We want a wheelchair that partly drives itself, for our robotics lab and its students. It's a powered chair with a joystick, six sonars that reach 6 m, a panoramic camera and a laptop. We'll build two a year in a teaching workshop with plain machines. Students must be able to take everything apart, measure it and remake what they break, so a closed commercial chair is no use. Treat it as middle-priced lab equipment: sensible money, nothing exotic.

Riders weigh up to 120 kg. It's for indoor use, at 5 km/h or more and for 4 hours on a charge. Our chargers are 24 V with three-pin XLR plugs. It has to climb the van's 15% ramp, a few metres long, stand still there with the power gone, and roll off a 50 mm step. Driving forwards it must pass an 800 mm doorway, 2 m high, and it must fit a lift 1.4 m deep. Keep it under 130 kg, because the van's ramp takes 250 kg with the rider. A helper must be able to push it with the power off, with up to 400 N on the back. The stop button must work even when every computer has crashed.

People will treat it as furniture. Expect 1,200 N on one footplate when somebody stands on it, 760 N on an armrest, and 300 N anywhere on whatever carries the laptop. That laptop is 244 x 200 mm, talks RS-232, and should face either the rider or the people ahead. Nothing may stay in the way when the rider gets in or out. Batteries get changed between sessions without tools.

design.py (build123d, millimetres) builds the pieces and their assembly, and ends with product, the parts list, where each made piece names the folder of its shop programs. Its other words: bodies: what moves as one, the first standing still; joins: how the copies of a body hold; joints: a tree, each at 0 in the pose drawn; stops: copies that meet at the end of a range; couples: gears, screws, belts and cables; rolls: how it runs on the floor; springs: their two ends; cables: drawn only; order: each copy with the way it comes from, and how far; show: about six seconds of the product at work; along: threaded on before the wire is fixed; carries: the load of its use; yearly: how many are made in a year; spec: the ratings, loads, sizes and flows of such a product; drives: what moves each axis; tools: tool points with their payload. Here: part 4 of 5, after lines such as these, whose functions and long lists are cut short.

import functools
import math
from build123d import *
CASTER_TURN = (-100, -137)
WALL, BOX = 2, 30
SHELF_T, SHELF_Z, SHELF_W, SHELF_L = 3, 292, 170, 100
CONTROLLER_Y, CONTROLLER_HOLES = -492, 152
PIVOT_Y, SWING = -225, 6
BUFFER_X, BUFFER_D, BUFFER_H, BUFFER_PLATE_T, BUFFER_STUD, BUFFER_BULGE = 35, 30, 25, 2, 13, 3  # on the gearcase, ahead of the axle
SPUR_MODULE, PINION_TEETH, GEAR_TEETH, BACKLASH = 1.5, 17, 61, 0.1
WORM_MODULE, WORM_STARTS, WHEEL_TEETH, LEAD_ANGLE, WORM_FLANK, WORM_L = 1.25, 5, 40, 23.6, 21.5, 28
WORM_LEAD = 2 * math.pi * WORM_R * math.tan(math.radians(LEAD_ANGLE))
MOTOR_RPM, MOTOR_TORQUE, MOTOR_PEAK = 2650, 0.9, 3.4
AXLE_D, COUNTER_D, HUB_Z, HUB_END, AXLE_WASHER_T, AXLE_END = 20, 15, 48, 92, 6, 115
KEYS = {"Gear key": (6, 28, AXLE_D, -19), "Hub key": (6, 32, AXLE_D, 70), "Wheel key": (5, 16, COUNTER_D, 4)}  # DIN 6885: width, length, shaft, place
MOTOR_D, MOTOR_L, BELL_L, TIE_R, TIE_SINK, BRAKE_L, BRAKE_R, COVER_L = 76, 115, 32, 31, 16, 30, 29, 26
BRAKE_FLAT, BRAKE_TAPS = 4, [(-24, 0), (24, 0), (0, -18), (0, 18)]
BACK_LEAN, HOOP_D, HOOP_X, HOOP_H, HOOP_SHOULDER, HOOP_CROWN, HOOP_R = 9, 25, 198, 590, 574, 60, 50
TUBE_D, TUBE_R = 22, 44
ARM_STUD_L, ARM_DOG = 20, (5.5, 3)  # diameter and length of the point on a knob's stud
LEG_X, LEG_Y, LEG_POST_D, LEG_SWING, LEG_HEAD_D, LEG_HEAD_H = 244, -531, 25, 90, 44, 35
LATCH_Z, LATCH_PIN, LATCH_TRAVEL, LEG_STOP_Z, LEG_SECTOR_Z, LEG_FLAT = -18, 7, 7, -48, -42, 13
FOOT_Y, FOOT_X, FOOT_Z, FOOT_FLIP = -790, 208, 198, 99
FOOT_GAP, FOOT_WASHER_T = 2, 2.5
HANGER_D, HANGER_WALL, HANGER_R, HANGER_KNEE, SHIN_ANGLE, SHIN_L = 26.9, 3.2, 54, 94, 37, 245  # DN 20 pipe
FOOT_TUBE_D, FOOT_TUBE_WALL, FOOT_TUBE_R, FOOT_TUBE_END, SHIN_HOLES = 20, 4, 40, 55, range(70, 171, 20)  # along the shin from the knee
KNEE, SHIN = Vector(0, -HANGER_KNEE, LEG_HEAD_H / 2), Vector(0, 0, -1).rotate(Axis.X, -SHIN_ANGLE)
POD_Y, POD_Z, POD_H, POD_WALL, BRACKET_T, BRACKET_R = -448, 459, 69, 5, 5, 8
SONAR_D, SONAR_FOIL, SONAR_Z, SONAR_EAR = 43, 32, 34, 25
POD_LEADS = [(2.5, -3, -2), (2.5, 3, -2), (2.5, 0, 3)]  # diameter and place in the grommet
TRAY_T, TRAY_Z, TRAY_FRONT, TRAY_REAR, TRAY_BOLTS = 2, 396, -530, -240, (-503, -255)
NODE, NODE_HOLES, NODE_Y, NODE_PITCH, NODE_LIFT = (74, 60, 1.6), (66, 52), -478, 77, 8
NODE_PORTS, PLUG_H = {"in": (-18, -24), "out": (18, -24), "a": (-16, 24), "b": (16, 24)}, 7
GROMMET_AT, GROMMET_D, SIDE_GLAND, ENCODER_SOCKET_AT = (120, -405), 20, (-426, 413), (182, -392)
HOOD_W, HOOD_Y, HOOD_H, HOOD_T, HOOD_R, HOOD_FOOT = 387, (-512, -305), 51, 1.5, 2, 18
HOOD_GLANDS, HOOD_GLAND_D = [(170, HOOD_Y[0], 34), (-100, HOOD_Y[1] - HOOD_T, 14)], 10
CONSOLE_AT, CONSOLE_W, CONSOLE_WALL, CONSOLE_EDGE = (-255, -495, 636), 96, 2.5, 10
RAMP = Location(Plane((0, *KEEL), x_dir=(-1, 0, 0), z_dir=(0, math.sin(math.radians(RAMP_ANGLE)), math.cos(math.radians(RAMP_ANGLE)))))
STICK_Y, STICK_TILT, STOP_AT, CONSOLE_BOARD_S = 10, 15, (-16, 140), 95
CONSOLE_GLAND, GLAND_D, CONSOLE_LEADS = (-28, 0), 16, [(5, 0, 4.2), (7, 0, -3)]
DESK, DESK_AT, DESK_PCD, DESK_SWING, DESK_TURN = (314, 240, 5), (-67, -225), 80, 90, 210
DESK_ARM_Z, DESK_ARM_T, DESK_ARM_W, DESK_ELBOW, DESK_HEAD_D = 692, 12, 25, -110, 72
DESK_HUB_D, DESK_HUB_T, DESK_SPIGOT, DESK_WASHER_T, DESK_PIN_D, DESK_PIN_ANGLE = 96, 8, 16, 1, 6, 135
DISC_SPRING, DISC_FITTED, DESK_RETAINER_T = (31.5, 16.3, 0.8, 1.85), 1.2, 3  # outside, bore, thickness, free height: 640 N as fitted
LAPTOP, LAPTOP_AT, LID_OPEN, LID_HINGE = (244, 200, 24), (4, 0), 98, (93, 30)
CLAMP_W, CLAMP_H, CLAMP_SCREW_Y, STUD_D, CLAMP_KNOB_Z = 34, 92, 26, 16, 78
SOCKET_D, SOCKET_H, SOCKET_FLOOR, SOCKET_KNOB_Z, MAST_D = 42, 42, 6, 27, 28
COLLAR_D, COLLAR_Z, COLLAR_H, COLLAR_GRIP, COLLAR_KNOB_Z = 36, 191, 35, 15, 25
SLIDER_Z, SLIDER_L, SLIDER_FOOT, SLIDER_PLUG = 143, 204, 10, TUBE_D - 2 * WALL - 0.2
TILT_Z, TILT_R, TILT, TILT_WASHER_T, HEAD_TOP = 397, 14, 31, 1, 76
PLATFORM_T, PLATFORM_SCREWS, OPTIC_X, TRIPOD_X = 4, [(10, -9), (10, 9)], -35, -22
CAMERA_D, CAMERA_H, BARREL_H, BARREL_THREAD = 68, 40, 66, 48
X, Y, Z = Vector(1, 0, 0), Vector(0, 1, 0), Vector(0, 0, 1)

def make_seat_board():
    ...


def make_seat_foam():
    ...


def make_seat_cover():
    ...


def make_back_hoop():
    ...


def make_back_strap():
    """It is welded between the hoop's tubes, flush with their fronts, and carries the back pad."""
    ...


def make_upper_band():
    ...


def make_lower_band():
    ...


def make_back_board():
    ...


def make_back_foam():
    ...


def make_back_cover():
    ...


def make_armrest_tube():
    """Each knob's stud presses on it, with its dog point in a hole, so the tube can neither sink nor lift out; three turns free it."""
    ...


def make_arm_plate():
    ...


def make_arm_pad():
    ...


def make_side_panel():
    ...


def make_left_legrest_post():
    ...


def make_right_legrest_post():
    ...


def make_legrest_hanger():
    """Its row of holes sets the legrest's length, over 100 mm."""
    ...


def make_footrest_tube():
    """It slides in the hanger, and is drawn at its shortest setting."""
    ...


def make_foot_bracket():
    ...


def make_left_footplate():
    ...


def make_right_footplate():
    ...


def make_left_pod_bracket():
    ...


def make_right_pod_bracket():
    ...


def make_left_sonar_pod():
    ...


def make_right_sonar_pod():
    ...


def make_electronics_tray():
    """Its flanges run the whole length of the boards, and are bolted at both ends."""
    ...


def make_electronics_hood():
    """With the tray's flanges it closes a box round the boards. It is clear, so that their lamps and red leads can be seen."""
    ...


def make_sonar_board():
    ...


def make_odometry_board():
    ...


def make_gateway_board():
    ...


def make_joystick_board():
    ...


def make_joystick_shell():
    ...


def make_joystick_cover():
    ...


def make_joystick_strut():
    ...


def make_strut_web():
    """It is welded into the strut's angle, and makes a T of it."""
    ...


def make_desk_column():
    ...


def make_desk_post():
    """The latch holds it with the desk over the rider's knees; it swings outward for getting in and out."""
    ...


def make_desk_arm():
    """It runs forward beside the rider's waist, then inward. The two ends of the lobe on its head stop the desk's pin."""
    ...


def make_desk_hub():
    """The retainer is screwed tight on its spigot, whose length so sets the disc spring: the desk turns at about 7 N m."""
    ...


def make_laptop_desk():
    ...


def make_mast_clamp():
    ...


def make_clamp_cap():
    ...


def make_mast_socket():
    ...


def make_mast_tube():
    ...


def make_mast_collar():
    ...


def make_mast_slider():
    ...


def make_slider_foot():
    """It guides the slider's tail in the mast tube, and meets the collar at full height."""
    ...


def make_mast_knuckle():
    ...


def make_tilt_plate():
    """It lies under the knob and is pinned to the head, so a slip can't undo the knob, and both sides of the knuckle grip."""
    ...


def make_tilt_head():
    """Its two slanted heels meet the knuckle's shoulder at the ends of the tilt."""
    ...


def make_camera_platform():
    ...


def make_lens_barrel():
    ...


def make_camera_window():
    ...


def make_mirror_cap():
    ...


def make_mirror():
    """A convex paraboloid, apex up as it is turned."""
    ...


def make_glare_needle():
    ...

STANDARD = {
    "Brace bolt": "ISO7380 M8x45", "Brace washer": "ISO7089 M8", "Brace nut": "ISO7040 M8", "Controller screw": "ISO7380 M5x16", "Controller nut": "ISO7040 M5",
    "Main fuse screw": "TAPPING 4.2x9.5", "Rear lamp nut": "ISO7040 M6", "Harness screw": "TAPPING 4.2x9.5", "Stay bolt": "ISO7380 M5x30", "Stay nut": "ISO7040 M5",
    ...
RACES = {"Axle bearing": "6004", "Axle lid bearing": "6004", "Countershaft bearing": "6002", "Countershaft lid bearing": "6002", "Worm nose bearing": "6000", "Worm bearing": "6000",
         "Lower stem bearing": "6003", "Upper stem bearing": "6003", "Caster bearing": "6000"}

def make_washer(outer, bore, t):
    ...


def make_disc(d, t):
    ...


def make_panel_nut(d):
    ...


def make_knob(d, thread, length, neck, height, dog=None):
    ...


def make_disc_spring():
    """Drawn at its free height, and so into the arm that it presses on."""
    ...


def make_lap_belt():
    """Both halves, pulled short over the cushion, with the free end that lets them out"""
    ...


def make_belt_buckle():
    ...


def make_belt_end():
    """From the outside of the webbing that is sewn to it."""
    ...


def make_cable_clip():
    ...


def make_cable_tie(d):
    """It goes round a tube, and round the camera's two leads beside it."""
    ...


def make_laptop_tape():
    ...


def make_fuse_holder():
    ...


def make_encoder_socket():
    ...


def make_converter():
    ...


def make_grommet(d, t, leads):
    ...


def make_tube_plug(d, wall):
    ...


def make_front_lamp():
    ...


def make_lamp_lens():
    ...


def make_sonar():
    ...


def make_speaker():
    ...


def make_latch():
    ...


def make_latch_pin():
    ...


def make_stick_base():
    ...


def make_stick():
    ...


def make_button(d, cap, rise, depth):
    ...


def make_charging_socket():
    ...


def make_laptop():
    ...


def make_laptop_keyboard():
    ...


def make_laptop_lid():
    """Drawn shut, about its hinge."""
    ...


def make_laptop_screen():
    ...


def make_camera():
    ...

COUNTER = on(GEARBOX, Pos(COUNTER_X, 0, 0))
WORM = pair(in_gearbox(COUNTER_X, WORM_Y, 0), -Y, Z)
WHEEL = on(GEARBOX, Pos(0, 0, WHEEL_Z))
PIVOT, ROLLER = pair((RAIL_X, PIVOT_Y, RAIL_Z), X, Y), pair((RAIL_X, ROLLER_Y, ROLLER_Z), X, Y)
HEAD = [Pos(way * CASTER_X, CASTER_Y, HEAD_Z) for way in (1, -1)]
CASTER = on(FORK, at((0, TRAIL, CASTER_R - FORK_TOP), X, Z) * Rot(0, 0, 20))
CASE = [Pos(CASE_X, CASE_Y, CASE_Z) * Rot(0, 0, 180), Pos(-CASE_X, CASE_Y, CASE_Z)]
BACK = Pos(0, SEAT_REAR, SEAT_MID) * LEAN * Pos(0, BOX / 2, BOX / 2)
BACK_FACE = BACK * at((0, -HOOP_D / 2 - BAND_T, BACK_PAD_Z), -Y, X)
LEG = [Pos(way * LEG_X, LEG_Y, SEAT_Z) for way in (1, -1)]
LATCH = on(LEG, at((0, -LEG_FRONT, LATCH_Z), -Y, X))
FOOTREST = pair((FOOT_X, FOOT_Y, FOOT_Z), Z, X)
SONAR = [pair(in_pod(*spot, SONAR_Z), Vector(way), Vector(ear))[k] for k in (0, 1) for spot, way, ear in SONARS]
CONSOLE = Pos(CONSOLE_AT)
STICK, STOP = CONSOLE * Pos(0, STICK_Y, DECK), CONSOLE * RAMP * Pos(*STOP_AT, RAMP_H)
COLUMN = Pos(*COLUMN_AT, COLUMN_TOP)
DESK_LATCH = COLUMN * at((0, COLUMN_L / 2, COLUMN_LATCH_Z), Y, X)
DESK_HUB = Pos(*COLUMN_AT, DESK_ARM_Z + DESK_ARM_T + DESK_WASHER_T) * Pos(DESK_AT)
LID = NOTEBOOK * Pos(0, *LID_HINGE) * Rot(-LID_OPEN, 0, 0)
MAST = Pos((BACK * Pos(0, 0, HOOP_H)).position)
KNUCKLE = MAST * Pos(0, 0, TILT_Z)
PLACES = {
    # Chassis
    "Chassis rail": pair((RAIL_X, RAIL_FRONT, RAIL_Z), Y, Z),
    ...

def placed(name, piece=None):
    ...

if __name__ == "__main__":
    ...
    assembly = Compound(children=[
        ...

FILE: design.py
        *placed("Seat board", make_seat_board()),  # Seat board
        *placed("Seat foam", make_seat_foam()),  # Seat foam
        *placed("Seat cover", make_seat_cover()),  # Seat cover
        *placed("Cushion screw"),  # Cushion screw
        *placed("Lap belt", make_lap_belt()),  # Lap belt
        *placed("Belt buckle", make_belt_buckle()),  # Belt buckle
        *placed("Belt end", make_belt_end()),  # Belt end
        *placed("Belt bolt"),  # Belt bolt
        *placed("Belt nut"),  # Belt nut
        *placed("Lead clip", make_cable_clip()),  # Lead clip
        *placed("Back hoop", make_back_hoop()),  # Back hoop
        *placed("Back strap", make_back_strap()),  # Back strap
        *placed("Hoop tie", make_cable_tie(HOOP_D)),  # Hoop tie
        *placed("Hoop bolt"),  # Hoop bolt
        *placed("Hoop nut"),  # Hoop nut
        *placed("Upper band", make_upper_band()),  # Upper band
        *placed("Lower band", make_lower_band()),  # Lower band
        *placed("Band screw"),  # Band screw
        *placed("Back board", make_back_board()),  # Back board
        *placed("Back foam", make_back_foam()),  # Back foam
        *placed("Back cover", make_back_cover()),  # Back cover
        *placed("Back pad screw"),  # Back pad screw
        *placed("Armrest tube", make_armrest_tube()),  # Armrest tube
        *placed("Armrest plug", make_tube_plug(TUBE_D, WALL)),  # Armrest plug
        *placed("Arm plate", make_arm_plate()),  # Arm plate
        *placed("Arm pad", make_arm_pad()),  # Arm pad
        *placed("Side panel", make_side_panel()),  # Side panel
        *placed("Panel screw"),  # Panel screw
        *placed("Armrest knob", make_knob(32, 8, ARM_STUD_L, 6, 12, ARM_DOG)),  # Armrest knob
        *placed("Left legrest post", make_left_legrest_post()),  # Left legrest post
        *placed("Right legrest post", make_right_legrest_post()),  # Right legrest post
        *placed("Legrest hanger", make_legrest_hanger()),  # Legrest hanger
        *placed("Footrest tube", make_footrest_tube()),  # Footrest tube
        *placed("Shin bolt"),  # Shin bolt
        *placed("Shin nut"),  # Shin nut
        *placed("Hanger plug", make_tube_plug(FOOT_TUBE_D, FOOT_TUBE_WALL)),  # Hanger plug
        *placed("Legrest stop screw"),  # Legrest stop screw
        *placed("Legrest latch", make_latch()),  # Legrest latch
        *placed("Latch pin", make_latch_pin()),  # Latch pin
        *placed("Foot bracket", make_foot_bracket()),  # Foot bracket
        *placed("Foot bracket bolt"),  # Foot bracket bolt
        *placed("Foot bracket nut"),  # Foot bracket nut
        *placed("Left footplate", make_left_footplate()),  # Left footplate
        *placed("Right footplate", make_right_footplate()),  # Right footplate
        *placed("Footplate washer", make_washer(16, 8.4, FOOT_WASHER_T)),  # Footplate washer
        *placed("Footplate bolt"),  # Footplate bolt
        *placed("Footplate nut"),  # Footplate nut
        *placed("Left pod bracket", make_left_pod_bracket()),  # Left pod bracket
        *placed("Right pod bracket", make_right_pod_bracket()),  # Right pod bracket
        *placed("Pod bolt"),  # Pod bolt
        *placed("Pod nut"),  # Pod nut
        *placed("Pod grommet", make_grommet(GLAND_D, BRACKET_T, POD_LEADS)),  # Pod grommet
        *placed("Left sonar pod", make_left_sonar_pod()),  # Left sonar pod
        *placed("Right sonar pod", make_right_sonar_pod()),  # Right sonar pod
        *placed("Pod screw"),  # Pod screw
        *placed("Sonar", make_sonar()),  # Sonar
        *placed("Sonar foil", make_disc(SONAR_FOIL, 1)),  # Sonar foil
        *placed("Sonar screw"),  # Sonar screw
        *placed("Front lamp", make_front_lamp()),  # Front lamp
        *placed("Lamp lens", make_lamp_lens()),  # Lamp lens
        *placed("Lamp nut"),  # Lamp nut
        *placed("Speaker", make_speaker()),  # Speaker
        *placed("Speaker grille", make_disc(52, 1.5)),  # Speaker grille
        *placed("Speaker screw"),  # Speaker screw
        *placed("Electronics tray", make_electronics_tray()),  # Electronics tray
        *placed("Tray grommet", make_grommet(GROMMET_D, TRAY_T, [(16, 0, 0)])),  # Tray grommet
        *placed("Side grommet", make_grommet(GLAND_D, TRAY_T, POD_LEADS)),  # Side grommet
        *placed("Encoder socket", make_encoder_socket()),  # Encoder socket
        *placed("Encoder socket nut", make_panel_nut(12)),  # Encoder socket nut
        *placed("Electronics hood", make_electronics_hood()),  # Electronics hood
        *placed("Hood grommet", make_grommet(HOOD_GLAND_D, HOOD_T, [(5.5, 0, 0)])),  # Hood grommet
        *placed("Hood screw"),  # Hood screw
        *placed("Tray nut"),  # Tray nut
        *placed("Tray bolt, thread lock"),  # Tray bolt, thread lock
        *placed("Board standoff"),  # Board standoff
        *placed("Board screw"),  # Board screw
        *placed("Odometry board", make_odometry_board()),  # Odometry board
        *placed("Sonar board", make_sonar_board()),  # Sonar board
        *placed("Gateway board", make_gateway_board()),  # Gateway board
        *placed("Converter", make_converter()),  # Converter
        *placed("Branch fuse", make_fuse_holder()),  # Branch fuse
        *placed("Tray screw"),  # Tray screw
        *placed("Joystick strut", make_joystick_strut()),  # Joystick strut
        *placed("Strut web", make_strut_web()),  # Strut web
        *placed("Joystick shell", make_joystick_shell()),  # Joystick shell
        *placed("Joystick grommet", make_grommet(GLAND_D, CONSOLE_WALL, CONSOLE_LEADS)),  # Joystick grommet
        *placed("Joystick cover", make_joystick_cover()),  # Joystick cover
        *placed("Neck washer"),  # Neck washer
        *placed("Neck screw, thread lock"),  # Neck screw, thread lock
        *placed("Joystick cover screw"),  # Joystick cover screw
        *placed("Joystick board", make_joystick_board()),  # Joystick board
        *placed("Joystick board screw"),  # Joystick board screw
        *placed("Stick base", make_stick_base()),  # Stick base
        *placed("Stick", make_stick()),  # Stick
        *placed("Stick screw"),  # Stick screw
        *placed("Emergency stop button", make_button(22, 30, 22, 28)),  # Emergency stop button
        *placed("Stop button nut", make_panel_nut(22)),  # Stop button nut
        *placed("Power button", make_button(12, 10, 6, 18)),  # Power button
        *placed("Push button", make_button(12, 10, 6, 18)),  # Push button
        *placed("Push button nut", make_panel_nut(12)),  # Push button nut
        *placed("Charging socket", make_charging_socket()),  # Charging socket
        *placed("Charging socket nut", make_panel_nut(22)),  # Charging socket nut
        *placed("Desk column", make_desk_column()),  # Desk column
        *placed("Column screw, thread lock"),  # Column screw, thread lock
        *placed("Column stop screw"),  # Column stop screw
        *placed("Desk latch", make_latch()),  # Desk latch
        *placed("Desk latch pin", make_latch_pin()),  # Desk latch pin
        *placed("Desk post", make_desk_post()),  # Desk post
        *placed("Desk arm", make_desk_arm()),  # Desk arm
        *placed("Desk washer", make_washer(DESK_HEAD_D, 50, DESK_WASHER_T)),  # Desk washer
        *placed("Desk hub", make_desk_hub()),  # Desk hub
        *placed("Desk pin"),  # Desk pin
        *placed("Desk spring", make_disc_spring()),  # Desk spring
        *placed("Desk retainer", make_washer(28, 9, DESK_RETAINER_T)),  # Desk retainer
        *placed("Retainer screw, thread lock"),  # Retainer screw, thread lock
        *placed("Laptop desk", make_laptop_desk()),  # Laptop desk
        *placed("Desk screw"),  # Desk screw
        *placed("Laptop tape", make_laptop_tape()),  # Laptop tape
        *placed("Laptop", make_laptop()),  # Laptop
        *placed("Laptop keyboard", make_laptop_keyboard()),  # Laptop keyboard
        *placed("Laptop lid", make_laptop_lid()),  # Laptop lid
        *placed("Laptop screen", make_laptop_screen()),  # Laptop screen
        *placed("Mast clamp", make_mast_clamp()),  # Mast clamp
        *placed("Clamp cap", make_clamp_cap()),  # Clamp cap
        *placed("Clamp screw"),  # Clamp screw
        *placed("Mast knob", make_knob(32, 6, 14, 3, 12)),  # Mast knob
        *placed("Mast socket", make_mast_socket()),  # Mast socket
        *placed("Mast tube", make_mast_tube()),  # Mast tube
        *placed("Mast collar", make_mast_collar()),  # Mast collar
        *placed("Collar knob", make_knob(15, 6, 10, 4, 17)),  # Collar knob
        *placed("Mast slider", make_mast_slider()),  # Mast slider
        *placed("Slider foot", make_slider_foot()),  # Slider foot
        *placed("Mast knuckle", make_mast_knuckle()),  # Mast knuckle
        *placed("Mast tie", make_cable_tie(TUBE_D)),  # Mast tie
        *placed("Tilt washer", make_washer(28, 8.4, TILT_WASHER_T)),  # Tilt washer
        *placed("Tilt plate", make_tilt_plate()),  # Tilt plate
        *placed("Tilt pin"),  # Tilt pin
        *placed("Tilt head", make_tilt_head()),  # Tilt head
        *placed("Tilt knob", make_knob(48, 8, 25, 14, 16)),  # Tilt knob
        *placed("Camera platform", make_camera_platform()),  # Camera platform
        *placed("Platform screw, thread lock"),  # Platform screw, thread lock
        *placed("Tripod screw", make_knob(22, 6.35, 11, 12, 10)),  # Tripod screw
        *placed("Camera", make_camera()),  # Camera
        *placed("Lens barrel", make_lens_barrel()),  # Lens barrel
        *placed("Camera window", make_camera_window()),  # Camera window
        *placed("Mirror cap", make_mirror_cap()),  # Mirror cap
        *placed("Mirror", make_mirror()),  # Mirror
        *placed("Mirror screw"),  # Mirror screw
        *placed("Glare needle", make_glare_needle()),  # Glare needle
    ])


# What the product is made of, how it holds together and how it moves

STEEL, ALU, SHEET_ALU, ALLOY, ACETAL, NYLON = "mild steel S235", "aluminium 6061-T6", "aluminium 5052-H32", "alloy steel 42CrMo4", "acetal (POM)", "PA12"
BLACK, PLASTIC, CLOTH_BLACK = "black paint", "black plastic", "#23232e fabric"
MADE = {
    (STEEL, BLACK): ["Chassis rail", "Front beam", "Beam sleeve", "Front brace", "Brace sleeve", "Head tube", "Cross member", "Fuse member", "Rear beam", "Seat post", "Post stay", "Pivot sleeve", "Spring cup",
                     "Battery cradle", "Strap anchor", "Controller shelf", "Spring perch", "Lower spring cup", "Column pad", "Rail cap", "Seat slat", "Seat leg", "Arm socket", "Legrest socket", "Armrest tube"],
    ("structural steel S355", BLACK): ["Swing cheek", "Swing floor", "Swing bridge", "Left fork blade", "Right fork blade", "Fork crown", "Column rail", "Seat rail", "Back beam", "Back spigot",
                                       "Back hoop", "Arm plate", "Joystick strut", "Strut web", "Left legrest post", "Right legrest post", "Legrest hanger", "Footrest tube", "Back strap",
                                       "Left pod bracket", "Right pod bracket", "Desk post", "Desk arm"],
    (ALLOY, BLACK): ["Caster stem"],
    ("steel DC01", "#2b2b32 paint"): ["Battery case", "Case end", "Case side"],
    ("free-cutting steel 11SMnPb30", "zinc steel"): ["Pivot spacer", "Roller spacer", "Stem spacer", "Stem washer", "Caster sleeve", "Caster spacer"],
    ("free-cutting steel 11SMnPb30", "steel"): ["Axle spacer", "Countershaft spacer", "Worm spacer"],
    (ALLOY, "steel"): ["Drive axle", "Seal sleeve", "Countershaft", "Output gear", "Coupling"],
    ("phosphor bronze", "bronze"): ["Pivot bush"],
    (STEEL, "zinc steel"): ["Tilt plate"],
    ("spring steel", "red paint"): ["Suspension spring"],
    (ALU, BLACK): ["Left gearcase", "Right gearcase", "Left gearcase lid", "Right gearcase lid", "Wheel hub"],
    (ALU, "black anodised"): ["Foot bracket", "Mast clamp", "Clamp cap", "Mast socket", "Mast collar", "Mast slider", "Mast knuckle", "Tilt head", "Lens barrel", "Mirror cap", "Glare needle"],
    (ALU, "#55554e anodised"): ["Mast tube"],
    (ALU, "aluminium"): ["Desk column", "Desk hub", "Laptop desk", "Camera platform", "Slider foot", "Rim pilot"],
    (ALU, "chrome"): ["Mirror"],
    (SHEET_ALU, BLACK): ["Drive rim", "Electronics tray"],
    (ACETAL, PLASTIC): ["Anti-tip roller", "Caster rim", "Head cap"],
    ("ABS", PLASTIC): ["Battery lid", "Side panel"],
    (NYLON, PLASTIC): ["Encoder cover", "Left sonar pod", "Right sonar pod"],
    (NYLON, "#3a3a40 plastic"): ["Left footplate", "Right footplate", "Joystick shell", "Joystick cover"],
    ("rubber NBR", "black rubber"): ["Rebound pad"],
    ("card", "card"): ["Gearcase gasket"],
    ("plywood", "plywood"): ["Seat board", "Back board"],
    ("foam", "grey foam"): ["Seat foam", "Back foam"],
    ("foam", "black foam"): ["Arm pad"],
    ("fabric", CLOTH_BLACK): ["Seat cover", "Back cover", "Upper band", "Lower band"],
    ("acrylic", "clear"): ["Camera window"],
    ("PC", "clear"): ["Electronics hood"],
    ("FR4", "green plastic"): ["Odometry board", "Sonar board", "Gateway board", "Joystick board"],
}


def thread(male, d, pitch, start, end):
    return {"male": male, "d": d, "pitch": pitch, "from": list(start), "to": list(end)}


def unit(name, finish, material, grams, *threads):
    return {"bought": name, "finish": finish, "material": material, "grams": grams, **({"threads": list(threads)} if threads else {})}


def knob(d, pitch, length, grams, name):
    return unit(name, PLASTIC, "steel", grams, thread(True, d, pitch, (0, 0, 0), (0, 0, -length)))


def panel_nut(d):
    return unit(f"panel nut M{d}x1", "nickel", "brass", round(d / 5), thread(False, d, 1, (0, 0, 0), (0, 0, 3)))


MOTOR_NAME = f"brushed permanent-magnet DC motor 24 V 250 W {MOTOR_RPM} rpm {MOTOR_TORQUE} N m, 55 A peak, with suppression capacitors"
BRAKE_NAME = "spring-applied brake 1.5 N m, 24 V 7 W coil, with hand release and its interlock contact in series with the coil"
ENCODER_NAME, STRAP_NAME = "incremental encoder kit 5 V, 100 lines", "webbing strap 38 x 1.5 with cam buckle"
SONAR_NAME = "electrostatic sonar sensor 43 mm, 50 kHz, 6 m, with ranging driver 12 V"
LAMP_NAME, SPEAKER_NAME = "amber front lamp 24 V 5 W", "active loudspeaker 5 V 2 W"
LATCH_NAME, STICK_NAME, LAPTOP_NAME = "spring index plunger M12, 7 mm pin", "self-centring Hall joystick 5 V, two opposed outputs on each axis", "laptop computer, 10.4 inch touch screen, friction hinge"
BUFFER_NAME = f"rubber buffer {BUFFER_D}x{BUFFER_H}, 70 Shore A, with stud M8x{BUFFER_STUD}"
BELL_END = -MOTOR_L - BELL_L
WORM_SET, BELT_NAME = f"matched worm set {WHEEL_TEETH}:{WORM_STARTS}, module {WORM_MODULE}", "lap belt 38 mm with push-button buckle and steel ends"
BOUGHT = {
    **{name: {"bought": designation} for name, designation in STANDARD.items()},
    **{f"{name} {race}": {"bought": f"BEARING {number}"} for name, number in RACES.items() for race in ("inner", "outer")},
    **{name: unit(f"parallel key DIN 6885 A {w}x{w}x{length}", "steel", "steel", round(w * w * length / 135)) for name, (w, length, _, _) in KEYS.items()},
    "Motor stator": unit(MOTOR_NAME, BLACK, "steel", 1500),
    "Motor end bell": unit(MOTOR_NAME, "aluminium", "aluminium", 300, *[thread(False, 4, 0.7, (0, y, BELL_END), (0, y, BELL_END + 12)) for y in (-BRAKE_R, BRAKE_R)]),
    "Tie bolt": unit("motor tie bolt M5 x 140 with socket head", "zinc steel", "steel", 23, thread(True, 5, 0.8, (0, 0, -115), (0, 0, -140))),
    "Motor rotor": unit(MOTOR_NAME, "copper", "steel", 1200),
    "Worm": unit(f"worm shaft of a {WORM_SET}, case-hardened, flanks and seats ground", "steel", "steel", 90),
    "Worm wheel": unit(f"throated wheel of a {WORM_SET}, CuSn12Ni, bore 15 with keyway", "bronze", "phosphor bronze", 270),
    "Brake": unit(BRAKE_NAME, BLACK, "steel", 520, *[thread(False, 3, 0.5, (*spot, BRAKE_L), (*spot, BRAKE_L - 8)) for spot in BRAKE_TAPS]),
    "Brake disc": unit(BRAKE_NAME, "grey plastic", "steel", 40),
    "Encoder": unit(ENCODER_NAME, PLASTIC, "PC", 12),
    "Encoder wheel": unit(ENCODER_NAME, "steel", "aluminium", 3),
    "Axle seal": unit("shaft lip seal 26x37x7 NBR", "black rubber", "rubber NBR", 7),
    "Bump buffer": unit(BUFFER_NAME, "black rubber", "rubber NR", 20),
    "Buffer stud": unit(BUFFER_NAME, "zinc steel", "steel", 15, thread(True, 8, 1.25, (0, 0, 0), (0, 0, -BUFFER_STUD))),
    "Footplate washer": unit("rubber friction washer 8.4x16x2.5, 70 Shore A", "black rubber", "rubber NBR", 0.5),
    "Tilt washer": unit("fibre friction washer 8.4x28x1", PLASTIC, "phenolic laminate", 0.8),
    "Desk washer": unit("fibre friction washer 50x72x1", PLASTIC, "phenolic laminate", 3),
    "Desk spring": {**unit("disc spring DIN 2093 C 31.5x16.3x0.8", "blackened steel", "spring steel", 3.6), "flexible": True},
    "Desk retainer": unit("washer DIN 440 9x28x3", "zinc steel", "steel", 13),
    "Rebound washer": unit("mudguard washer 8.4x30x1.5", "zinc steel", "steel", 8),
    "Axle washer": unit("heavy washer DIN 7349 13x30x6", "zinc steel", "steel", 27),
    "Drive tyre": unit("foam-filled tyre 3.00-8", "#9b9ba1 rubber", "rubber", 2200),
    "Caster tyre": unit("foam-filled tyre 10x3 (3.00-4)", "#9b9ba1 rubber", "rubber", 1300),
    "Battery": unit("sealed lead-acid battery 12 V 45 Ah, M6 terminals, with handle", "dark grey plastic", "ABS", 14500),
    "Battery strap": unit(STRAP_NAME, "black fabric", "fabric", 35),
    "Strap buckle": unit(STRAP_NAME, "zinc steel", "zinc", 45),
    "Case handle": unit("webbing carrying handle 20 x 1.5, with sewn ends", "black fabric", "fabric", 8),
    "Lap belt": unit(BELT_NAME, "black fabric", "fabric", 50),
    "Belt buckle": unit(BELT_NAME, "#5d7078 plastic", "PA6", 60),
    "Belt end": unit(BELT_NAME, "blackened steel", "steel", 29),
    "Power controller": unit("wheelchair power module 24 V 2 x 70 A, with monitored brake, lamp and stop circuits, a wake input, and switched 24 V and 12 V outputs", BLACK, "aluminium", 1100),
    "Main fuse": unit("strip fuse 80 A in its holder, with two sockets", PLASTIC, "PA6", 70),
    "Battery plug": unit("single-pole battery plug 100 A for 10 mm2", "red plastic", "PC", 20),
    "Charge plug": unit("charging plug, 3 poles, with a blade fuse 15 A", PLASTIC, "PA6", 12),
    "Encoder socket": unit("panel socket M12, 4 poles", "nickel", "brass", 14, thread(True, 12, 1, (0, 0, 0), (0, 0, -12))),
    "Encoder socket nut": panel_nut(12),
    "Branch fuse": unit("blade fuse 5 A in its holder", "white plastic", "PA6", 40),
    "Converter": unit("DC-DC converter 24 V to 12 V 5 A 60 W", "aluminium", "aluminium", 280),
    **{name: unit("slit multi-cable grommet with strain relief, for a 16 mm hole", "black rubber", "rubber EPDM", 1.6) for name in ("Pod grommet", "Side grommet", "Joystick grommet")},
    "Edge trim": unit("rubber edge trim for 1.2 mm sheet", "black rubber", "rubber EPDM", 0.6),
    **{name: unit("self-adhesive cable clip for 3 mm", PLASTIC, "PA6", 0.7) for name in ("Cable clip", "Lead clip")},
    "Harness clip": unit("P-clip for 12 mm", PLASTIC, "PA6", 1.2),
    "Mast tie": unit("cable tie 4.8 x 160", "white plastic", "PA6", 1),
    "Hoop tie": unit("cable tie 4.8 x 160, black", PLASTIC, "PA6", 1),
    "Laptop tape": unit("self-adhesive hook-and-loop tape 50 x 150", "black fabric", "fabric", 6),
    "Beam plug": unit("ribbed end plug for tube 40x30x2", PLASTIC, "HDPE", 6),
    "Rail plug": unit("ribbed end plug for tube 30x30x2", PLASTIC, "HDPE", 4),
    **{name: unit(f"rubber end plug for tube {d}x{wall}", "black rubber", "rubber EPDM", 2) for name, d, wall in (("Armrest plug", TUBE_D, WALL), ("Hanger plug", FOOT_TUBE_D, FOOT_TUBE_WALL))},
    "Tray grommet": unit("rubber grommet for a 20 mm hole", "black rubber", "rubber EPDM", 1),
    "Hood grommet": unit("slit rubber grommet for a 10 mm hole", "black rubber", "rubber EPDM", 0.5),
    "Rear lamp": unit("red rear lamp with reflector 24 V 2 W", "#b01818 plastic", "PC", 60, thread(True, 6, 1, (0, 0, 0), (0, 0, -40))),
    "Front lamp": unit(LAMP_NAME, PLASTIC, "ABS", 70, thread(True, 6, 1, (0, 0, 0), (0, 0, 13))),
    "Lamp lens": unit(LAMP_NAME, "#e8701a plastic", "PC", 15),
    "Sonar": unit(SONAR_NAME, PLASTIC, "ABS", 18),
    "Sonar foil": unit(SONAR_NAME, "#8a6238 paint", "steel", 1),
    "Speaker": unit(SPEAKER_NAME, "#e2e2de plastic", "ABS", 280),
    "Speaker grille": unit(SPEAKER_NAME, "#8e9296 paint", "steel", 10),
    **{name: unit(LATCH_NAME, "blackened steel", "steel", 14, thread(True, 12, 1.75, (0, 0, 0), (0, 0, -12))) for name in ("Legrest latch", "Desk latch")},
    **{name: unit(LATCH_NAME, PLASTIC, "steel", 20) for name in ("Latch pin", "Desk latch pin")},
    "Stick base": unit(STICK_NAME, PLASTIC, "PA6", 70),
    "Stick": unit(STICK_NAME, PLASTIC, "PA6", 20),
    "Emergency stop button": unit("latching emergency stop button 22 mm, 2 NC, 24 V 3 A", "red plastic", "PA6", 40, thread(True, 22, 1, (0, 0, 0), (0, 0, -12))),
    "Push button": unit("push button switch 12 mm, 24 V 1 A", "grey plastic", "PA6", 8, thread(True, 12, 1, (0, 0, 0), (0, 0, -10))),
    "Power button": unit("push button switch 12 mm, 24 V 1 A, with a red and green ring lamp", "green plastic", "PA6", 8, thread(True, 12, 1, (0, 0, 0), (0, 0, -10))),
    "Charging socket": unit("XLR charging socket, 3 pins, 12 A", "nickel", "zinc", 25, thread(True, 22, 1, (0, 0, 0), (0, 0, -12))),
    "Stop button nut": panel_nut(22),
    "Push button nut": panel_nut(12),
    "Charging socket nut": panel_nut(22),
    "Laptop": unit(LAPTOP_NAME, "#d9dade plastic", "ABS", 1200),
    "Laptop keyboard": unit(LAPTOP_NAME, "#6b6e78 plastic", "ABS", 100),
    "Laptop lid": unit(LAPTOP_NAME, "#e6e7ea plastic", "ABS", 300),
    "Laptop screen": unit(LAPTOP_NAME, "#414950 plastic", "PC", 200),
    "Camera": unit("colour video camera 12 V 2 W with C-mount lens", BLACK, "aluminium", 260, thread(False, BARREL_THREAD, 1, (0, 0, CAMERA_H), (0, 0, CAMERA_H - 10)),
                   thread(False, 6.35, 1.27, (TRIPOD_X - OPTIC_X, 0, 0), (TRIPOD_X - OPTIC_X, 0, 8))),
    "Armrest knob": knob(8, 1.25, ARM_STUD_L - ARM_DOG[1], 24, f"star knob 32, stud M8x{ARM_STUD_L} with dog point"),
    "Seat knob": knob(8, 1.25, 20, 24, "star knob 32, stud M8x20"),
    "Mast knob": knob(6, 1, 14, 16, "star knob 32, stud M6x14"),
    "Collar knob": knob(6, 1, 10, 8, "thumb screw 15, M6x10"),
    "Tilt knob": knob(8, 1.25, 25, 40, "star knob 48, stud M8x25"),
    "Tripod screw": knob(6.35, 1.27, 11, 10, "tripod thumb screw 1/4-20 x 11"),
}
PIECES = {**{name: {"folder": name.lower().replace(" ", "_").replace("-", "_"), "material": material, "finish": finish} for (material, finish), names in MADE.items() for name in names}, **BOUGHT}
PIECES["Roller spacer"]["folder"] = "pivot_spacer"
PIECES["Lower spring cup"]["folder"] = "spring_cup"
PIECES["Drive axle"]["threads"] = [thread(True, 12, 1.75, (0, 0, HUB_END + 2), (0, 0, AXLE_END))]
PIECES["Lens barrel"]["threads"] = [thread(True, BARREL_THREAD, 1, (0, 0, -3), (0, 0, -8))]
for bright in ("Brace bolt", "Brace washer", "Caster rim bolt", "Caster rim nut", "Stay bolt", "Sonar screw"):
    PIECES[bright]["finish"] = "stainless steel"
SIDES = ("left", "right")


def every(*names):
    """All copies of these pieces."""
    return [f"{name}-{k + 1}" for name in names for k in range(len(PLACES.get(name) or PLACES[name.rpartition(" ")[0]]))]


def side(k, *names):
    """The copies on the left (0) or right (1); * stands for Left or Right."""
    found = []
    for name in names:
        copies = every(name.replace("*", SIDES[k].title()))
        found += copies if "*" in name else copies[k * len(copies) // 2:(k + 1) * len(copies) // 2]
    return found


def one(k, name):
    return side(k, name)[0]


def races(which, *names):
    return [f"{name} {which}" for name in names]


def spot(place, *offset):
    return [round(v, 3) for v in (place * Pos(*offset)).position]


def heading(place, way=Z):
    return [round(v, 5) + 0 for v in (place * Pos(way)).position - place.position]


GEARBOX_RACES = list(RACES)[:6]
BODIES = {"frame": every("Chassis rail")}
JOINTS, COUPLES, STOPS, JOINS = [], [], [], []


def joint(name, kind, parent, place, axis, copies, **more):
    BODIES[name] = copies
    JOINTS.append({"name": name, "type": kind, "on": parent, "moves": name, "at": spot(place), "axis": list(axis), **more})


def stop(name, value, a, b):
    STOPS.append({"joint": name, "at": value, "between": [a, b]})


def join(how, these, those):
    """Each of these to its fellow among those; a shorter list is shared out."""
    count = max(len(these), len(those))
    JOINS.extend([these[k * len(these) // count], those[k * len(those) // count], how] for k in range(count))


for k, s in enumerate(SIDES):
    out = 1 - 2 * k
    arm, wheel, counter, worm = f"{s} swing arm", f"{s} drive wheel", f"{s} countershaft", f"{s} motor"
    # The rebound pad and its washer lie loose on the spring bolt, and stay on the rail when the bolt rises
    joint(arm, "hinge", "frame", PIVOT[k], X, side(k, "Swing cheek", "Swing floor", "Swing bridge", "Spring perch", "Lower spring cup", "Pivot spacer", "Pivot bolt", "Pivot nut", "Bump buffer", "Buffer stud", "Rebound pad",
          "Rebound washer", "Spring bolt", "Spring nut", "Roller spacer", "Roller bolt", "Roller nut", "* gearcase", "* gearcase lid", "Gearcase gasket", "Gearcase screw, thread lock", "Lid screw",
          "Lid dowel", "Axle seal", "Worm spacer", "Motor stator", "Motor end bell", "Tie bolt", "Brake", "Brake screw", "Encoder", "Encoder screw", "Encoder cover", "Encoder cover screw",
          *races("outer", *GEARBOX_RACES)), range=[0, SWING])
    stop(arm, 0, one(k, "Rebound pad"), one(k, "Chassis rail"))
    stop(arm, SWING, one(k, "Bump buffer"), one(k, "Chassis rail"))
    joint(wheel, "hinge", arm, WHEEL[k], X, side(k, "Drive axle", "Output gear", "Gear key", "Axle spacer", "Seal sleeve", "Hub key", "Wheel hub", "Axle washer", "Axle nut", "Drive rim", "Drive tyre", "Rim washer", "Rim screw",
          *races("inner", *GEARBOX_RACES[:2])))
    joint(counter, "hinge", arm, COUNTER[k], X, side(k, "Countershaft", "Worm wheel", "Wheel key", "Countershaft spacer", *races("inner", *GEARBOX_RACES[2:4])))
    joint(worm, "hinge", arm, WORM[k], Y, side(k, "Worm", "Coupling", "Motor rotor", "Brake disc", "Encoder wheel", *races("inner", *GEARBOX_RACES[4:])))
    COUPLES += [{"follows": counter, "drive": wheel, "ratio": -GEAR_TEETH / PINION_TEETH, "between": side(k, "Countershaft", "Output gear")},
                {"follows": worm, "drive": counter, "ratio": WHEEL_TEETH / WORM_STARTS, "between": side(k, "Worm", "Worm wheel")}]
    joint(f"{s} anti-tip roller", "hinge", arm, ROLLER[k], X, side(k, "Anti-tip roller"))
    joint(f"{s} caster swivel", "hinge", "frame", HEAD[k], Z, side(k, "Left fork blade", "Right fork blade", "Fork crown", "Caster stem", "Stem spacer", "Stem washer", "Stem nut", "Caster sleeve",
          "Caster spacer", "Caster axle", "Caster axle nut", *races("inner", "Lower stem bearing", "Upper stem bearing", "Caster bearing")))
    joint(f"{s} caster wheel", "hinge", f"{s} caster swivel", CASTER[k], heading(CASTER[k]), side(k, "Caster rim", "Rim pilot", "Caster tyre", "Caster rim bolt", "Caster rim nut", "Caster bearing outer"))
    joint(f"{s} latch", "slide", "frame", LATCH[k], -Y, side(k, "Latch pin"), range=[0, LATCH_TRAVEL], holds_by=side(k, "Latch pin", "Legrest latch"))
    # A legrest swings out once its caster trails; with its latch drawn it also lifts out of its socket
    joint(f"{s} legrest", "hinge", "frame", LEG[k], Z * out, side(k, "* legrest post", "Legrest hanger", "Footrest tube", "Shin bolt", "Shin nut", "Hanger plug", "Foot bracket", "Foot bracket bolt",
          "Foot bracket nut"), range=[0, LEG_SWING], after={f"{s} latch": LATCH_TRAVEL, f"{s} caster swivel": -CASTER_TURN[k]}, holds_by=side(k, "Latch pin", "* legrest post"))
    joint(f"{s} footplate", "hinge", f"{s} legrest", FOOTREST[k], Y * out, side(k, "* footplate", "Footplate washer", "Footplate bolt", "Footplate nut"), range=[0, FOOT_FLIP],
          holds_by=[one(k, "Footplate washer"), one(k, "Foot bracket")])
    for name, end, a, b in ((f"{s} latch", LATCH_TRAVEL, "Latch pin", "Legrest latch"), (f"{s} legrest", LEG_SWING, "* legrest post", "Legrest stop screw"), (f"{s} footplate", FOOT_FLIP, "* footplate", "Foot bracket")):
        for value in (0, end):
            stop(name, value, *side(k, a, b))
    join("press", side(k, "Axle seal", "Lid dowel"), side(k, "* gearcase"))
    join("weld", side(k, "Legrest hanger"), side(k, "* legrest post"))
    join("glue", side(k, "Sonar"), side(k, "* sonar pod"))
    join("weld", [*every("Seat slat", "Back beam"), *side(k, "Rail cap", "Seat leg", "Arm socket", "Legrest socket")], every(("Column rail", "Seat rail")[k]))
    join("weld", [*every("Front beam", "Cross member", "Fuse member", "Rear beam"), *side(k, "Seat post", "Pivot sleeve", "Spring cup")], side(k, "Chassis rail"))
    join("weld", every("Front beam", "Front brace"), side(k, "Head tube"))
    join("weld", every("Post stay"), side(k, "Seat post")[:1])
    for member in ("Cross member", "Fuse member"):
        join("weld", side(k, "Battery cradle"), every(member))
    join("glue", side(k, "Cable clip"), every("Cross member", "Fuse member"))
    join("clamp", side(k, "Edge trim"), side(k, "Battery case", "Case end"))
    join("rests", side(k, "Battery case"), side(k, "Battery cradle"))  # its strap also holds it down to the anchor

MAST_RANGE = [CLAMP_H + SOCKET_FLOOR + SLIDER_FOOT - SLIDER_Z, COLLAR_Z + COLLAR_GRIP - SLIDER_Z]
# With their knobs slack, slider and socket also turn about the mast, as far as the camera's leads allow
joint("mast", "slide", "frame", MAST * Pos(0, 0, COLLAR_Z), Z, every("Mast slider", "Slider foot", "Mast knuckle", "Mast tie", "Tilt washer"), range=MAST_RANGE, holds_by=every("Collar knob", "Mast slider"))
for value, end in zip(MAST_RANGE, ("Mast socket", "Mast collar")):
    stop("mast", value, *every("Slider foot", end))
joint("camera tilt", "hinge", "mast", KNUCKLE, X, every("Tilt head", "Tilt pin", "Tilt plate", "Tilt knob", "Camera platform", "Platform screw, thread lock", "Tripod screw", "Camera", "Lens barrel", "Camera window",
      "Mirror cap", "Mirror", "Mirror screw", "Glare needle"), range=[-TILT, TILT], holds_by=["Tilt plate-1", "Tilt washer-2"])
joint("desk latch", "slide", "frame", DESK_LATCH, Y, every("Desk latch pin"), range=[0, LATCH_TRAVEL], holds_by=every("Desk latch pin", "Desk latch"))
joint("desk arm", "hinge", "frame", COLUMN, Z, every("Desk post", "Desk arm"), range=[0, DESK_SWING], after={"desk latch": LATCH_TRAVEL}, holds_by=every("Desk latch pin", "Desk post"))
joint("desk", "hinge", "desk arm", DESK_HUB, Z, every("Desk hub", "Desk washer", "Desk pin", "Desk spring", "Desk retainer", "Retainer screw, thread lock", "Laptop desk", "Desk screw", "Laptop tape", "Laptop",
      "Laptop keyboard"), range=[0, DESK_TURN], holds_by=every("Desk spring", "Desk arm"))
joint("laptop lid", "hinge", "desk", LID, X, every("Laptop lid", "Laptop screen"), range=[-32, LID_OPEN], holds_by=every("Laptop lid", "Laptop"))
# The stick's gimbal tilts both ways, but doesn't twist
joint("stick", "ball", "frame", STICK * Pos(0, 0, 6), Z, every("Stick"), range=[-STICK_TILT, STICK_TILT], holds_by=every("Stick", "Stick base"))
for name, values, a, b in (("camera tilt", (-TILT, TILT), "Tilt head", "Mast knuckle"), ("desk latch", (0, LATCH_TRAVEL), "Desk latch pin", "Desk latch"),
                           ("desk arm", (0, DESK_SWING), "Desk post", "Column stop screw"), ("desk", (0, DESK_TURN), "Desk pin", "Desk arm"), ("laptop lid", (LID_OPEN,), "Laptop lid", "Laptop")):
    for value in values:
        stop(name, value, *every(a, b))

for how, a, b in [
    ("weld", "Beam sleeve", "Front beam"), ("weld", "Brace sleeve", "Front brace"), ("weld", "Battery cradle", "Strap anchor"), ("weld", "Case side", "Battery case"), ("weld", "Case end", "Battery case"),
    ("weld", "Swing cheek", "Swing floor"), ("weld", "Swing cheek", "Swing bridge"), ("weld", "Swing bridge", "Swing floor"), ("weld", "Swing cheek", "Spring perch"), ("weld", "Lower spring cup", "Spring perch"),
    ("weld", "Left fork blade", "Right fork blade"), *[("weld", piece, blade) for piece in ("Caster stem", "Fork crown") for blade in ("Left fork blade", "Right fork blade")], ("weld", "Caster stem", "Fork crown"),
    ("weld", "Back spigot", "Back beam"), ("weld", "Column pad", "Column rail"), ("weld", "Arm plate", "Armrest tube"),
    ("weld", "Back strap", "Back hoop"), ("weld", "Strut web", "Joystick strut"), ("weld", "Desk post", "Desk arm"),
    ("press", "Rim pilot", "Caster rim"), ("press", "Desk pin", "Desk hub"), ("press", "Tilt pin", "Tilt head"), ("glue", "Desk washer", "Desk hub"),
    ("press", "Battery plug", "Main fuse"), ("press", "Charge plug", "Power controller"),  # their contacts grip
    ("tie", "Mast tie", "Mast slider"), ("tie", "Hoop tie", "Back hoop"),
    ("press", "Pivot bush", "Pivot sleeve"), ("press", "Head cap", "Head tube"), ("press", "Joystick grommet", "Joystick shell"),
    ("press", "Tray nut", "Electronics tray"), ("press", "Board standoff", "Electronics tray"),  # they clinch into the sheet as they are pressed in
    ("press", "Beam plug", "Rear beam"), ("press", "Rail plug", "Back beam"),  # they grip with ribs, which are left off
    ("press", "Armrest plug", "Armrest tube"), ("press", "Hanger plug", "Footrest tube"),
    ("press", "Axle bearing inner", "Drive axle"), ("press", "Axle lid bearing inner", "Drive axle"), ("press", "Countershaft bearing inner", "Countershaft"),
    ("press", "Countershaft lid bearing inner", "Countershaft"), ("press", "Worm bearing inner", "Worm"),
    ("press", "Lower stem bearing outer", "Head tube"), ("press", "Upper stem bearing outer", "Head tube"), ("press", "Caster bearing outer", "Caster rim"),
    ("press", "Brake disc", "Motor rotor"), ("press", "Encoder wheel", "Motor rotor"),  # both hubs slide on, and have set screws of their own
    ("clamp", "Mast clamp", "Back hoop"), ("clamp", "Clamp cap", "Back hoop"),
    ("glue", "Seat cover", "Seat board"), ("glue", "Back cover", "Back board"),  # their hems are turned under the boards and stapled
    ("glue", "Seat foam", "Seat board"), ("glue", "Back foam", "Back board"), ("glue", "Arm pad", "Arm plate"),
    ("glue", "Mast collar", "Mast tube"), ("glue", "Mast knuckle", "Mast slider"), ("glue", "Slider foot", "Mast slider"),
    ("glue", "Camera window", "Lens barrel"), ("glue", "Camera window", "Mirror cap"), ("glue", "Glare needle", "Mirror"),
    ("glue", "Laptop tape", "Laptop desk"), ("glue", "Laptop tape", "Laptop"),  # each half of the tape sticks to its side, and the laptop peels off between them
    ("rests", "Battery", "Battery case"), ("tie", "Battery strap", "Battery case"), ("tie", "Battery strap", "Battery lid"),
]:
    join(how, every(a), every(b))
join("weld", every("Joystick strut"), side(1, "Armrest tube"))
join("glue", every("Lead clip"), ["Back strap-1"] * 2 + every("Column rail") * 2 + ["Seat slat-2"])


def put(copies, way=Z, travel=60, **more):
    return {"put": copies, "from": [round(v, 5) + 0 for v in way], "travel": travel, **more}


def in_turn(copies, way=Z, travel=60):
    return [put([copy], way, travel) for copy in copies]


def driven(copies, travel=None):
    """Screws, nuts and the like, each along its own axis."""
    steps = {}
    for copy in copies:
        name, _, number = copy.rpartition("-")
        length = float(STANDARD[name].partition("x")[2] or 10) if name in STANDARD else 30
        steps.setdefault((name, tuple(heading(PLACES[name][int(number) - 1])), travel or length + 3), []).append(copy)
    return [put(these, way, reach) for (_, way, reach), these in steps.items()]


def group(name, steps, way=Z, travel=60, **more):
    return [{"group": name, "steps": steps}, put([f"@{name}"], way, travel, **more)]


def bearing(k, name, way, travel=20, which=0):
    return put([side(k, f"{name} {race}")[which] for race in ("outer", "inner")], way, travel)

def gearmotor(k):
    out, s = X * (1 - 2 * k), SIDES[k]
    counter = [{"put": side(k, "Countershaft")}, put(side(k, "Wheel key"), -Y, 10), put(side(k, "Worm wheel"), out, 40), put(side(k, "Countershaft spacer"), out, 20),
               bearing(k, "Countershaft bearing", out), bearing(k, "Countershaft lid bearing", -out)]
    axle = [{"put": side(k, "Drive axle")}, put(side(k, "Gear key"), -Y, 10), put(side(k, "Output gear"), -out, 50), put(side(k, "Axle spacer"), -out, 20),
            bearing(k, "Axle lid bearing", -out), bearing(k, "Axle bearing", out, 100)]
    return [
        {"put": side(k, "* gearcase")}, put(side(k, "Lid dowel"), -out, 12), bearing(k, "Worm nose bearing", -Y, 110),
        *group(f"{s} gear train", [*counter, *group(f"{s} axle", axle, Y, 30)], -out, 160),
        *group(f"{s} worm", [{"put": side(k, "Worm")}, bearing(k, "Worm bearing", -Y, 25)], -Y, 110, lead=WORM_LEAD, at=spot(WORM[k])), put(side(k, "Worm spacer"), -Y, 30), put(side(k, "Coupling"), -Y, 30),
        *in_turn(side(k, "Gearcase gasket", "* gearcase lid"), -out, 20), *driven(side(k, "Lid screw")), *in_turn(side(k, "Axle seal", "Seal sleeve"), out, 80),
        put(side(k, "Motor stator", "Motor end bell", "Motor rotor"), -Y, 20), *driven(side(k, "Tie bolt")), put(side(k, "Brake", "Brake disc"), -Y, 45), *driven(side(k, "Brake screw")),
        put(side(k, "Encoder", "Encoder wheel"), -Y, 15), *driven(side(k, "Encoder screw")), put(side(k, "Encoder cover"), -Y, 20), *driven(side(k, "Encoder cover screw")),
        put(side(k, "Bump buffer", "Buffer stud"), Z, 20),
    ]


def drive_unit(k):
    out, s = X * (1 - 2 * k), SIDES[k]
    cheeks = side(k, "Swing cheek")
    return [
        {"put": side(k, "Swing floor")}, put(cheeks[:1]), put(side(k, "Swing bridge", "Spring perch"), X), put(side(k, "Lower spring cup")), put(cheeks[1:], X),
        *group(f"{s} gearmotor", gearmotor(k), -Z, 250), *driven(side(k, "Gearcase screw, thread lock")),
        *group(f"{s} roller", [{"put": side(k, "Roller spacer")}, put(side(k, "Anti-tip roller"), X, 50)], -Z), *driven(side(k, "Roller bolt", "Roller nut")),
        put(side(k, "Suspension spring"), Z, 120),
    ]


def running_gear(k):
    out, s, axle = X * (1 - 2 * k), SIDES[k], Vector(heading(CASTER[k]))
    rims, halves, spacers = side(k, "Drive rim"), side(k, "Caster rim"), side(k, "Caster spacer")
    caster_wheel = [{"put": halves[:1]}, *in_turn(side(k, "Rim pilot", "Caster tyre"), axle), put(halves[1:], axle), *driven(side(k, "Caster rim bolt", "Caster rim nut")),
                    bearing(k, "Caster bearing", -axle), put(side(k, "Caster sleeve"), axle), bearing(k, "Caster bearing", axle, which=1), put(spacers[:1], -axle, 10), put(spacers[1:], axle, 10)]
    return [
        put(side(k, "Pivot bush")[:1], out, 20), put(side(k, "Pivot bush")[1:], -out, 20), put(side(k, "Pivot spacer"), out, 50),
        *group(f"{s} drive unit", drive_unit(k), -Z, 150), *driven(side(k, "Pivot bolt", "Pivot nut")),
        *in_turn(side(k, "Rebound pad", "Rebound washer"), Z, 20), *driven(side(k, "Spring bolt", "Spring nut")),
        put(side(k, "Hub key"), -Y, 10), put(side(k, "Wheel hub"), out, 70), *driven(side(k, "Axle washer", "Axle nut"), 25),
        put(rims[:1], out, 70), put(side(k, "Drive tyre"), out, 80), put(rims[1:], out, 50), put(side(k, "Rim washer"), out, 10), *driven(side(k, "Rim screw")),
        bearing(k, "Lower stem bearing", -Z), put(side(k, "Stem spacer"), Z, 90), bearing(k, "Upper stem bearing", Z, 40),
        *group(f"{s} caster", [{"put": side(k, "Left fork blade")}, put(side(k, "Right fork blade"), -axle, 10), put(side(k, "Fork crown"), -Z, 160), put(side(k, "Caster stem"), Z, 15),
               *group(f"{s} caster wheel", caster_wheel, -Z, 170), *driven(side(k, "Caster axle", "Caster axle nut"))], -Z, 100),
        *in_turn(side(k, "Stem washer", "Stem nut"), Z, 35), put(side(k, "Head cap"), Z, 10),
    ]


def battery(k):
    plates, way = side(k, "Case side"), Vector(heading(CASE[k], X))
    steps = [{"put": side(k, "Battery case")}, put(side(k, "Case end")), put(plates[:1], way), put(plates[1:], -way), put(side(k, "Battery"), Z, 190),
             put(side(k, "Edge trim"), Z, 20), put(side(k, "Battery lid"), Z, 10), {"put": side(k, "Case handle"), "in_place": "threaded"}]
    return [*group(f"{SIDES[k]} battery", steps, Z, 200), {"put": side(k, "Battery strap"), "in_place": "tied"}, put(side(k, "Strap buckle"), -Z, 100)]


def seat_side(k):
    out, s = X * (1 - 2 * k), SIDES[k]
    sonars = [put([body, foil], heading(place), 25) for body, foil, place in zip(side(k, "Sonar"), side(k, "Sonar foil"), SONAR[3 * k:])]
    speaker = [put(every("Speaker", "Speaker grille"), Z, 10), *driven(every("Speaker screw"))] if k else []
    armrest = [{"put": side(k, "Armrest tube")}, put(side(k, "Arm plate")), *in_turn(every("Joystick strut", "Strut web"), -Y - Z, 30) * k, *driven(side(k, "Armrest plug")), put(side(k, "Arm pad")),
               put(side(k, "Side panel"), -out, 20), *driven(side(k, "Panel screw")), *ON_STRUT * k]
    legrest = [{"put": side(k, "* legrest post")}, put(side(k, "Legrest hanger"), -Y, 20), put(side(k, "Footrest tube"), SHIN, SHIN_L), *driven(side(k, "Shin bolt", "Shin nut")),
               put(side(k, "Foot bracket"), -Z, 70), *driven(side(k, "Foot bracket bolt", "Foot bracket nut")),
               *driven(side(k, "Hanger plug")), put(side(k, "* footplate"), -out, 50), put(side(k, "Footplate washer"), Z, 45), *driven(side(k, "Footplate bolt", "Footplate nut"))]
    return [
        *group(f"{s} armrest", armrest, Z, 50), *driven(side(k, "Armrest knob"), 35),
        put(side(k, "* pod bracket"), out, 40), *driven(side(k, "Pod bolt"), 45), *driven(side(k, "Pod nut")), put(side(k, "Front lamp", "Lamp lens"), -Z, 15), *driven(side(k, "Lamp nut")),
        put(side(k, "Pod grommet"), Z, 10),
        *group(f"{s} pod", [{"put": side(k, "* sonar pod")}, *speaker, *sonars, *driven(side(k, "Sonar screw"))], Z, 20), *driven(side(k, "Pod screw")),
        *group(f"{s} legrest", legrest, Z, 62), *driven(side(k, "Legrest stop screw")), put(side(k, "Legrest latch", "Latch pin"), -Y, 20),
    ]


UP, FORWARD, RAMP_UP = Vector(heading(BACK)), Vector(heading(BACK_FACE)), Vector(heading(RAMP))
CHASSIS = [
    {"put": every("Front beam")}, put(every("Beam sleeve"), Y), put(every("Chassis rail"), Y), *[step for k in (0, 1) for step in (put(side(k, "Head tube"), X * (1 - 2 * k)), put(side(k, "Pivot sleeve"), X * (1 - 2 * k)))],
    put(every("Front brace")), put(every("Brace sleeve"), -Y, 30), put(every("Cross member", "Fuse member")), put(every("Rear beam"), Y), put(every("Seat post")), put(every("Post stay")), put(every("Spring cup"), -Z),
    put(every("Battery cradle"), -Z, 150), put(every("Strap anchor"), -Z), *driven(every("Beam plug"), 12), put(every("Cable clip")),
    put(every("Harness clip")[:-1]), *driven(every("Harness screw")),
]
SEAT_FRAME = [
    {"put": every("Back beam")}, put(every("Back spigot"), UP), put(every("Column rail", "Seat rail"), -Y), put(every("Rail cap"), -Y), put(every("Seat slat")), put(every("Seat leg"), -Z), put(every("Column pad")),
    *[put(side(k, "Arm socket", "Legrest socket"), X * (1 - 2 * k)) for k in (0, 1)], *driven(every("Rail plug"), 12),
]
TRAY = [
    {"put": every("Electronics tray")}, put(every("Board standoff"), -Z, 10), *driven(every("Tray nut")), put(every("Tray grommet"), Z, 10), put(every("Side grommet"), X, 10),
    *driven(every("Encoder socket", "Encoder socket nut"), 16),
    put(every("Odometry board", "Sonar board", "Gateway board", "Converter", "Branch fuse")),
    *driven(every("Board screw", "Tray screw")), put(every("Electronics hood")), put(every("Hood grommet"), Y, 10), *driven(every("Hood screw")),
]
BACKREST = [
    {"put": every("Back hoop")}, put(every("Back strap"), FORWARD), put(every("Upper band"), -UP, 540), put(every("Lower band"), -UP, 250), *driven(every("Band screw")),
    *group("back pad", [{"put": every("Back board")}, *in_turn(every("Back foam", "Back cover"), FORWARD)], FORWARD), *driven(every("Back pad screw")),
    put(every("Lead clip")[:2], -FORWARD, 30), {"put": every("Hoop tie"), "in_place": "tied"},
]
JOYSTICK_COVER = [
    {"put": every("Joystick cover")}, put(every("Stick base", "Stick"), Z, 30), *driven(every("Stick screw")), put(every("Emergency stop button", "Power button", "Push button"), RAMP_UP, 35),
    *driven(every("Stop button nut", "Push button nut")),
]
JOYSTICK = [
    {"put": every("Joystick shell")}, put(every("Joystick grommet"), -Z, 10), put(every("Joystick board"), RAMP_UP), *driven(every("Joystick board screw")), *driven(every("Charging socket", "Charging socket nut"), 26),
]
ON_STRUT = [
    *group("joystick unit", JOYSTICK, -Y, 100), put(every("Neck washer")), *driven(every("Neck screw, thread lock")),
    *group("joystick cover", JOYSTICK_COVER, (Z + RAMP_UP).normalized(), 50), *driven(every("Joystick cover screw"), 90),
]
DESK_ARM = [
    {"put": every("Desk post")}, put(every("Desk arm")),
    *group("desk hub", [{"put": every("Desk hub")}, *in_turn(every("Desk pin", "Desk washer"), -Z, 20), put(every("Laptop desk")), *driven(every("Desk screw"))]),
    *in_turn(every("Desk spring", "Desk retainer"), -Z, 10), *driven(every("Retainer screw, thread lock")),
]
CAMERA_HEAD = [
    {"put": every("Tilt head")}, put(every("Tilt pin"), -X, 12), put(every("Camera platform")), *driven(every("Platform screw, thread lock")), put(every("Camera")), *driven(every("Tripod screw"), 12), *in_turn(every("Lens barrel", "Camera window")),
    *group("mirror", [{"put": every("Mirror cap")}, put(every("Mirror"), -Z), *driven(every("Mirror screw", "Glare needle"))]),
]
# The batteries are changed without tools: undo the four seat knobs, unplug the seat's leads, lift the seat off, unplug a case and lift it by its handles.
# Each weldment is coated before anything else goes on it, and the cables are laid with the parts that they join
ORDER = [
    *CHASSIS,
    put(every("Controller shelf"), -Z, 80), put(every("Brace washer"), -Y, 10), *driven(every("Brace bolt")), {"put": every("Brace nut"), "path": [[0, 18, 0], [0, 0, 120]]},
    put(every("Power controller"), Z, 120), *driven(every("Controller screw", "Controller nut")), put(every("Harness clip")[-1:], Y, 10), *driven(every("Stay bolt", "Stay nut")),
    put(every("Main fuse"), Y, 20), *driven(every("Main fuse screw")), put(every("Rear lamp"), Y, 45), *driven(every("Rear lamp nut")),
    *running_gear(0), *running_gear(1), *battery(0), *battery(1), *driven(every("Battery plug", "Charge plug"), 12),
    *group("seat", [*SEAT_FRAME, put(every("Desk column")), *driven(every("Column screw, thread lock"), 50),
                    *group("cushion", [{"put": every("Seat board")}, *in_turn(every("Seat foam", "Seat cover"), Z, 90)]), *driven(every("Cushion screw"), 30),
                    put(every("Lap belt", "Belt buckle", "Belt end"), Z, 90), *driven(every("Belt bolt", "Belt nut"), 45), put(every("Lead clip")[2:4]), put(every("Lead clip")[4:], -Z),
                    *seat_side(0), *seat_side(1), *group("electronics", TRAY, -Z, 130), *driven(every("Tray bolt, thread lock"), 40)], Z, 400),
    *[{"put": [copy], "path": [[0, -26, 0], [150 * way, 0, 0]]} for copy, way in zip(every("Seat knob"), (1, -1))], *driven(every("Seat knob")[2:], 22),
    *group("backrest", BACKREST, UP, 80), *driven(every("Hoop bolt", "Hoop nut")),
    *group("desk", DESK_ARM, Z, 70), *driven(every("Column stop screw")), {"put": every("Desk latch", "Desk latch pin"), "path": [[0, 20, 0], [-200, 0, 0]]},
    put(every("Laptop tape")), put(every("Laptop", "Laptop keyboard", "Laptop lid", "Laptop screen")),
    put(every("Mast clamp")), put(every("Clamp cap"), -Z, 14), *driven(every("Clamp screw")), *in_turn(every("Mast socket", "Mast tube"), Z, 45), *driven(every("Mast knob"), 16),
    *group("mast slider", [{"put": every("Mast slider")}, put(every("Slider foot"), -Z, 25)], Z, 80), put(every("Mast collar"), Z, 160), put(every("Mast knuckle"), Z, 30), *driven(every("Collar knob"), 12),
    *group("camera head", CAMERA_HEAD), put(every("Tilt washer"), Y, 30), put(every("Tilt plate"), -X, 10), *driven(every("Tilt knob"), 28), {"put": every("Mast tie"), "in_place": "tied"},
]


def lead(d, colour, *corners, sweep=70):
    """A cable along a line with rounded corners; a corner lies on the frame unless it is (body, point)."""
    named = [c if len(tuple(c)) == 2 else ("frame", c) for c in corners]
    bodies, points = [body for body, _ in named], [Vector(point) for _, point in named]
    legs = [b - a for a, b in zip(points, points[1:])]
    room = [leg.length * (0.9 if k in (0, len(legs) - 1) else 0.5) for k, leg in enumerate(legs)]
    ways = [leg.normalized() for leg in legs]
    stations = [(bodies[0], points[0], ways[0])]
    for k in range(1, len(legs)):
        reach = min(room[k - 1], room[k], sweep)
        stations += [(bodies[k], points[k] - ways[k - 1] * reach, ways[k - 1]), (bodies[k], points[k] + ways[k] * reach, ways[k])]
    stations.append((bodies[-1], points[-1], ways[-1]))
    apart = [s for s, before in zip(stations, [None] + stations) if not before or (s[1] - before[1]).length > 1]
    return {"d": d, "finish": f"{colour} rubber", "through": [[body, [round(v, 2) for v in p], [round(v, 3) for v in way]] for body, p, way in apart]}


def port(board, name, lift=0, aside=0):
    return spot(board, NODE_PORTS[name][0] + aside, NODE_PORTS[name][1], NODE[2] + PLUG_H + lift)


def plug(board, name, lift=18):
    """The last two corners of a cable that ends in a board's plug."""
    return port(board, name, lift), port(board, name)


def socket(way, y, z, out):
    """The last two corners of a cable that ends at the power module."""
    return [(way * (70 + reach), CONTROLLER_Y + y, SHELF_Z + z) for reach in (out, 0)]


def console(a, s, n):
    return spot(CONSOLE * RAMP, a, s, n)


def through(place, reach, *offset):
    """Two corners on the axis of a clip, which runs along its y."""
    x, z = offset
    return [spot(place, x, y, z) for y in (reach, -reach)]
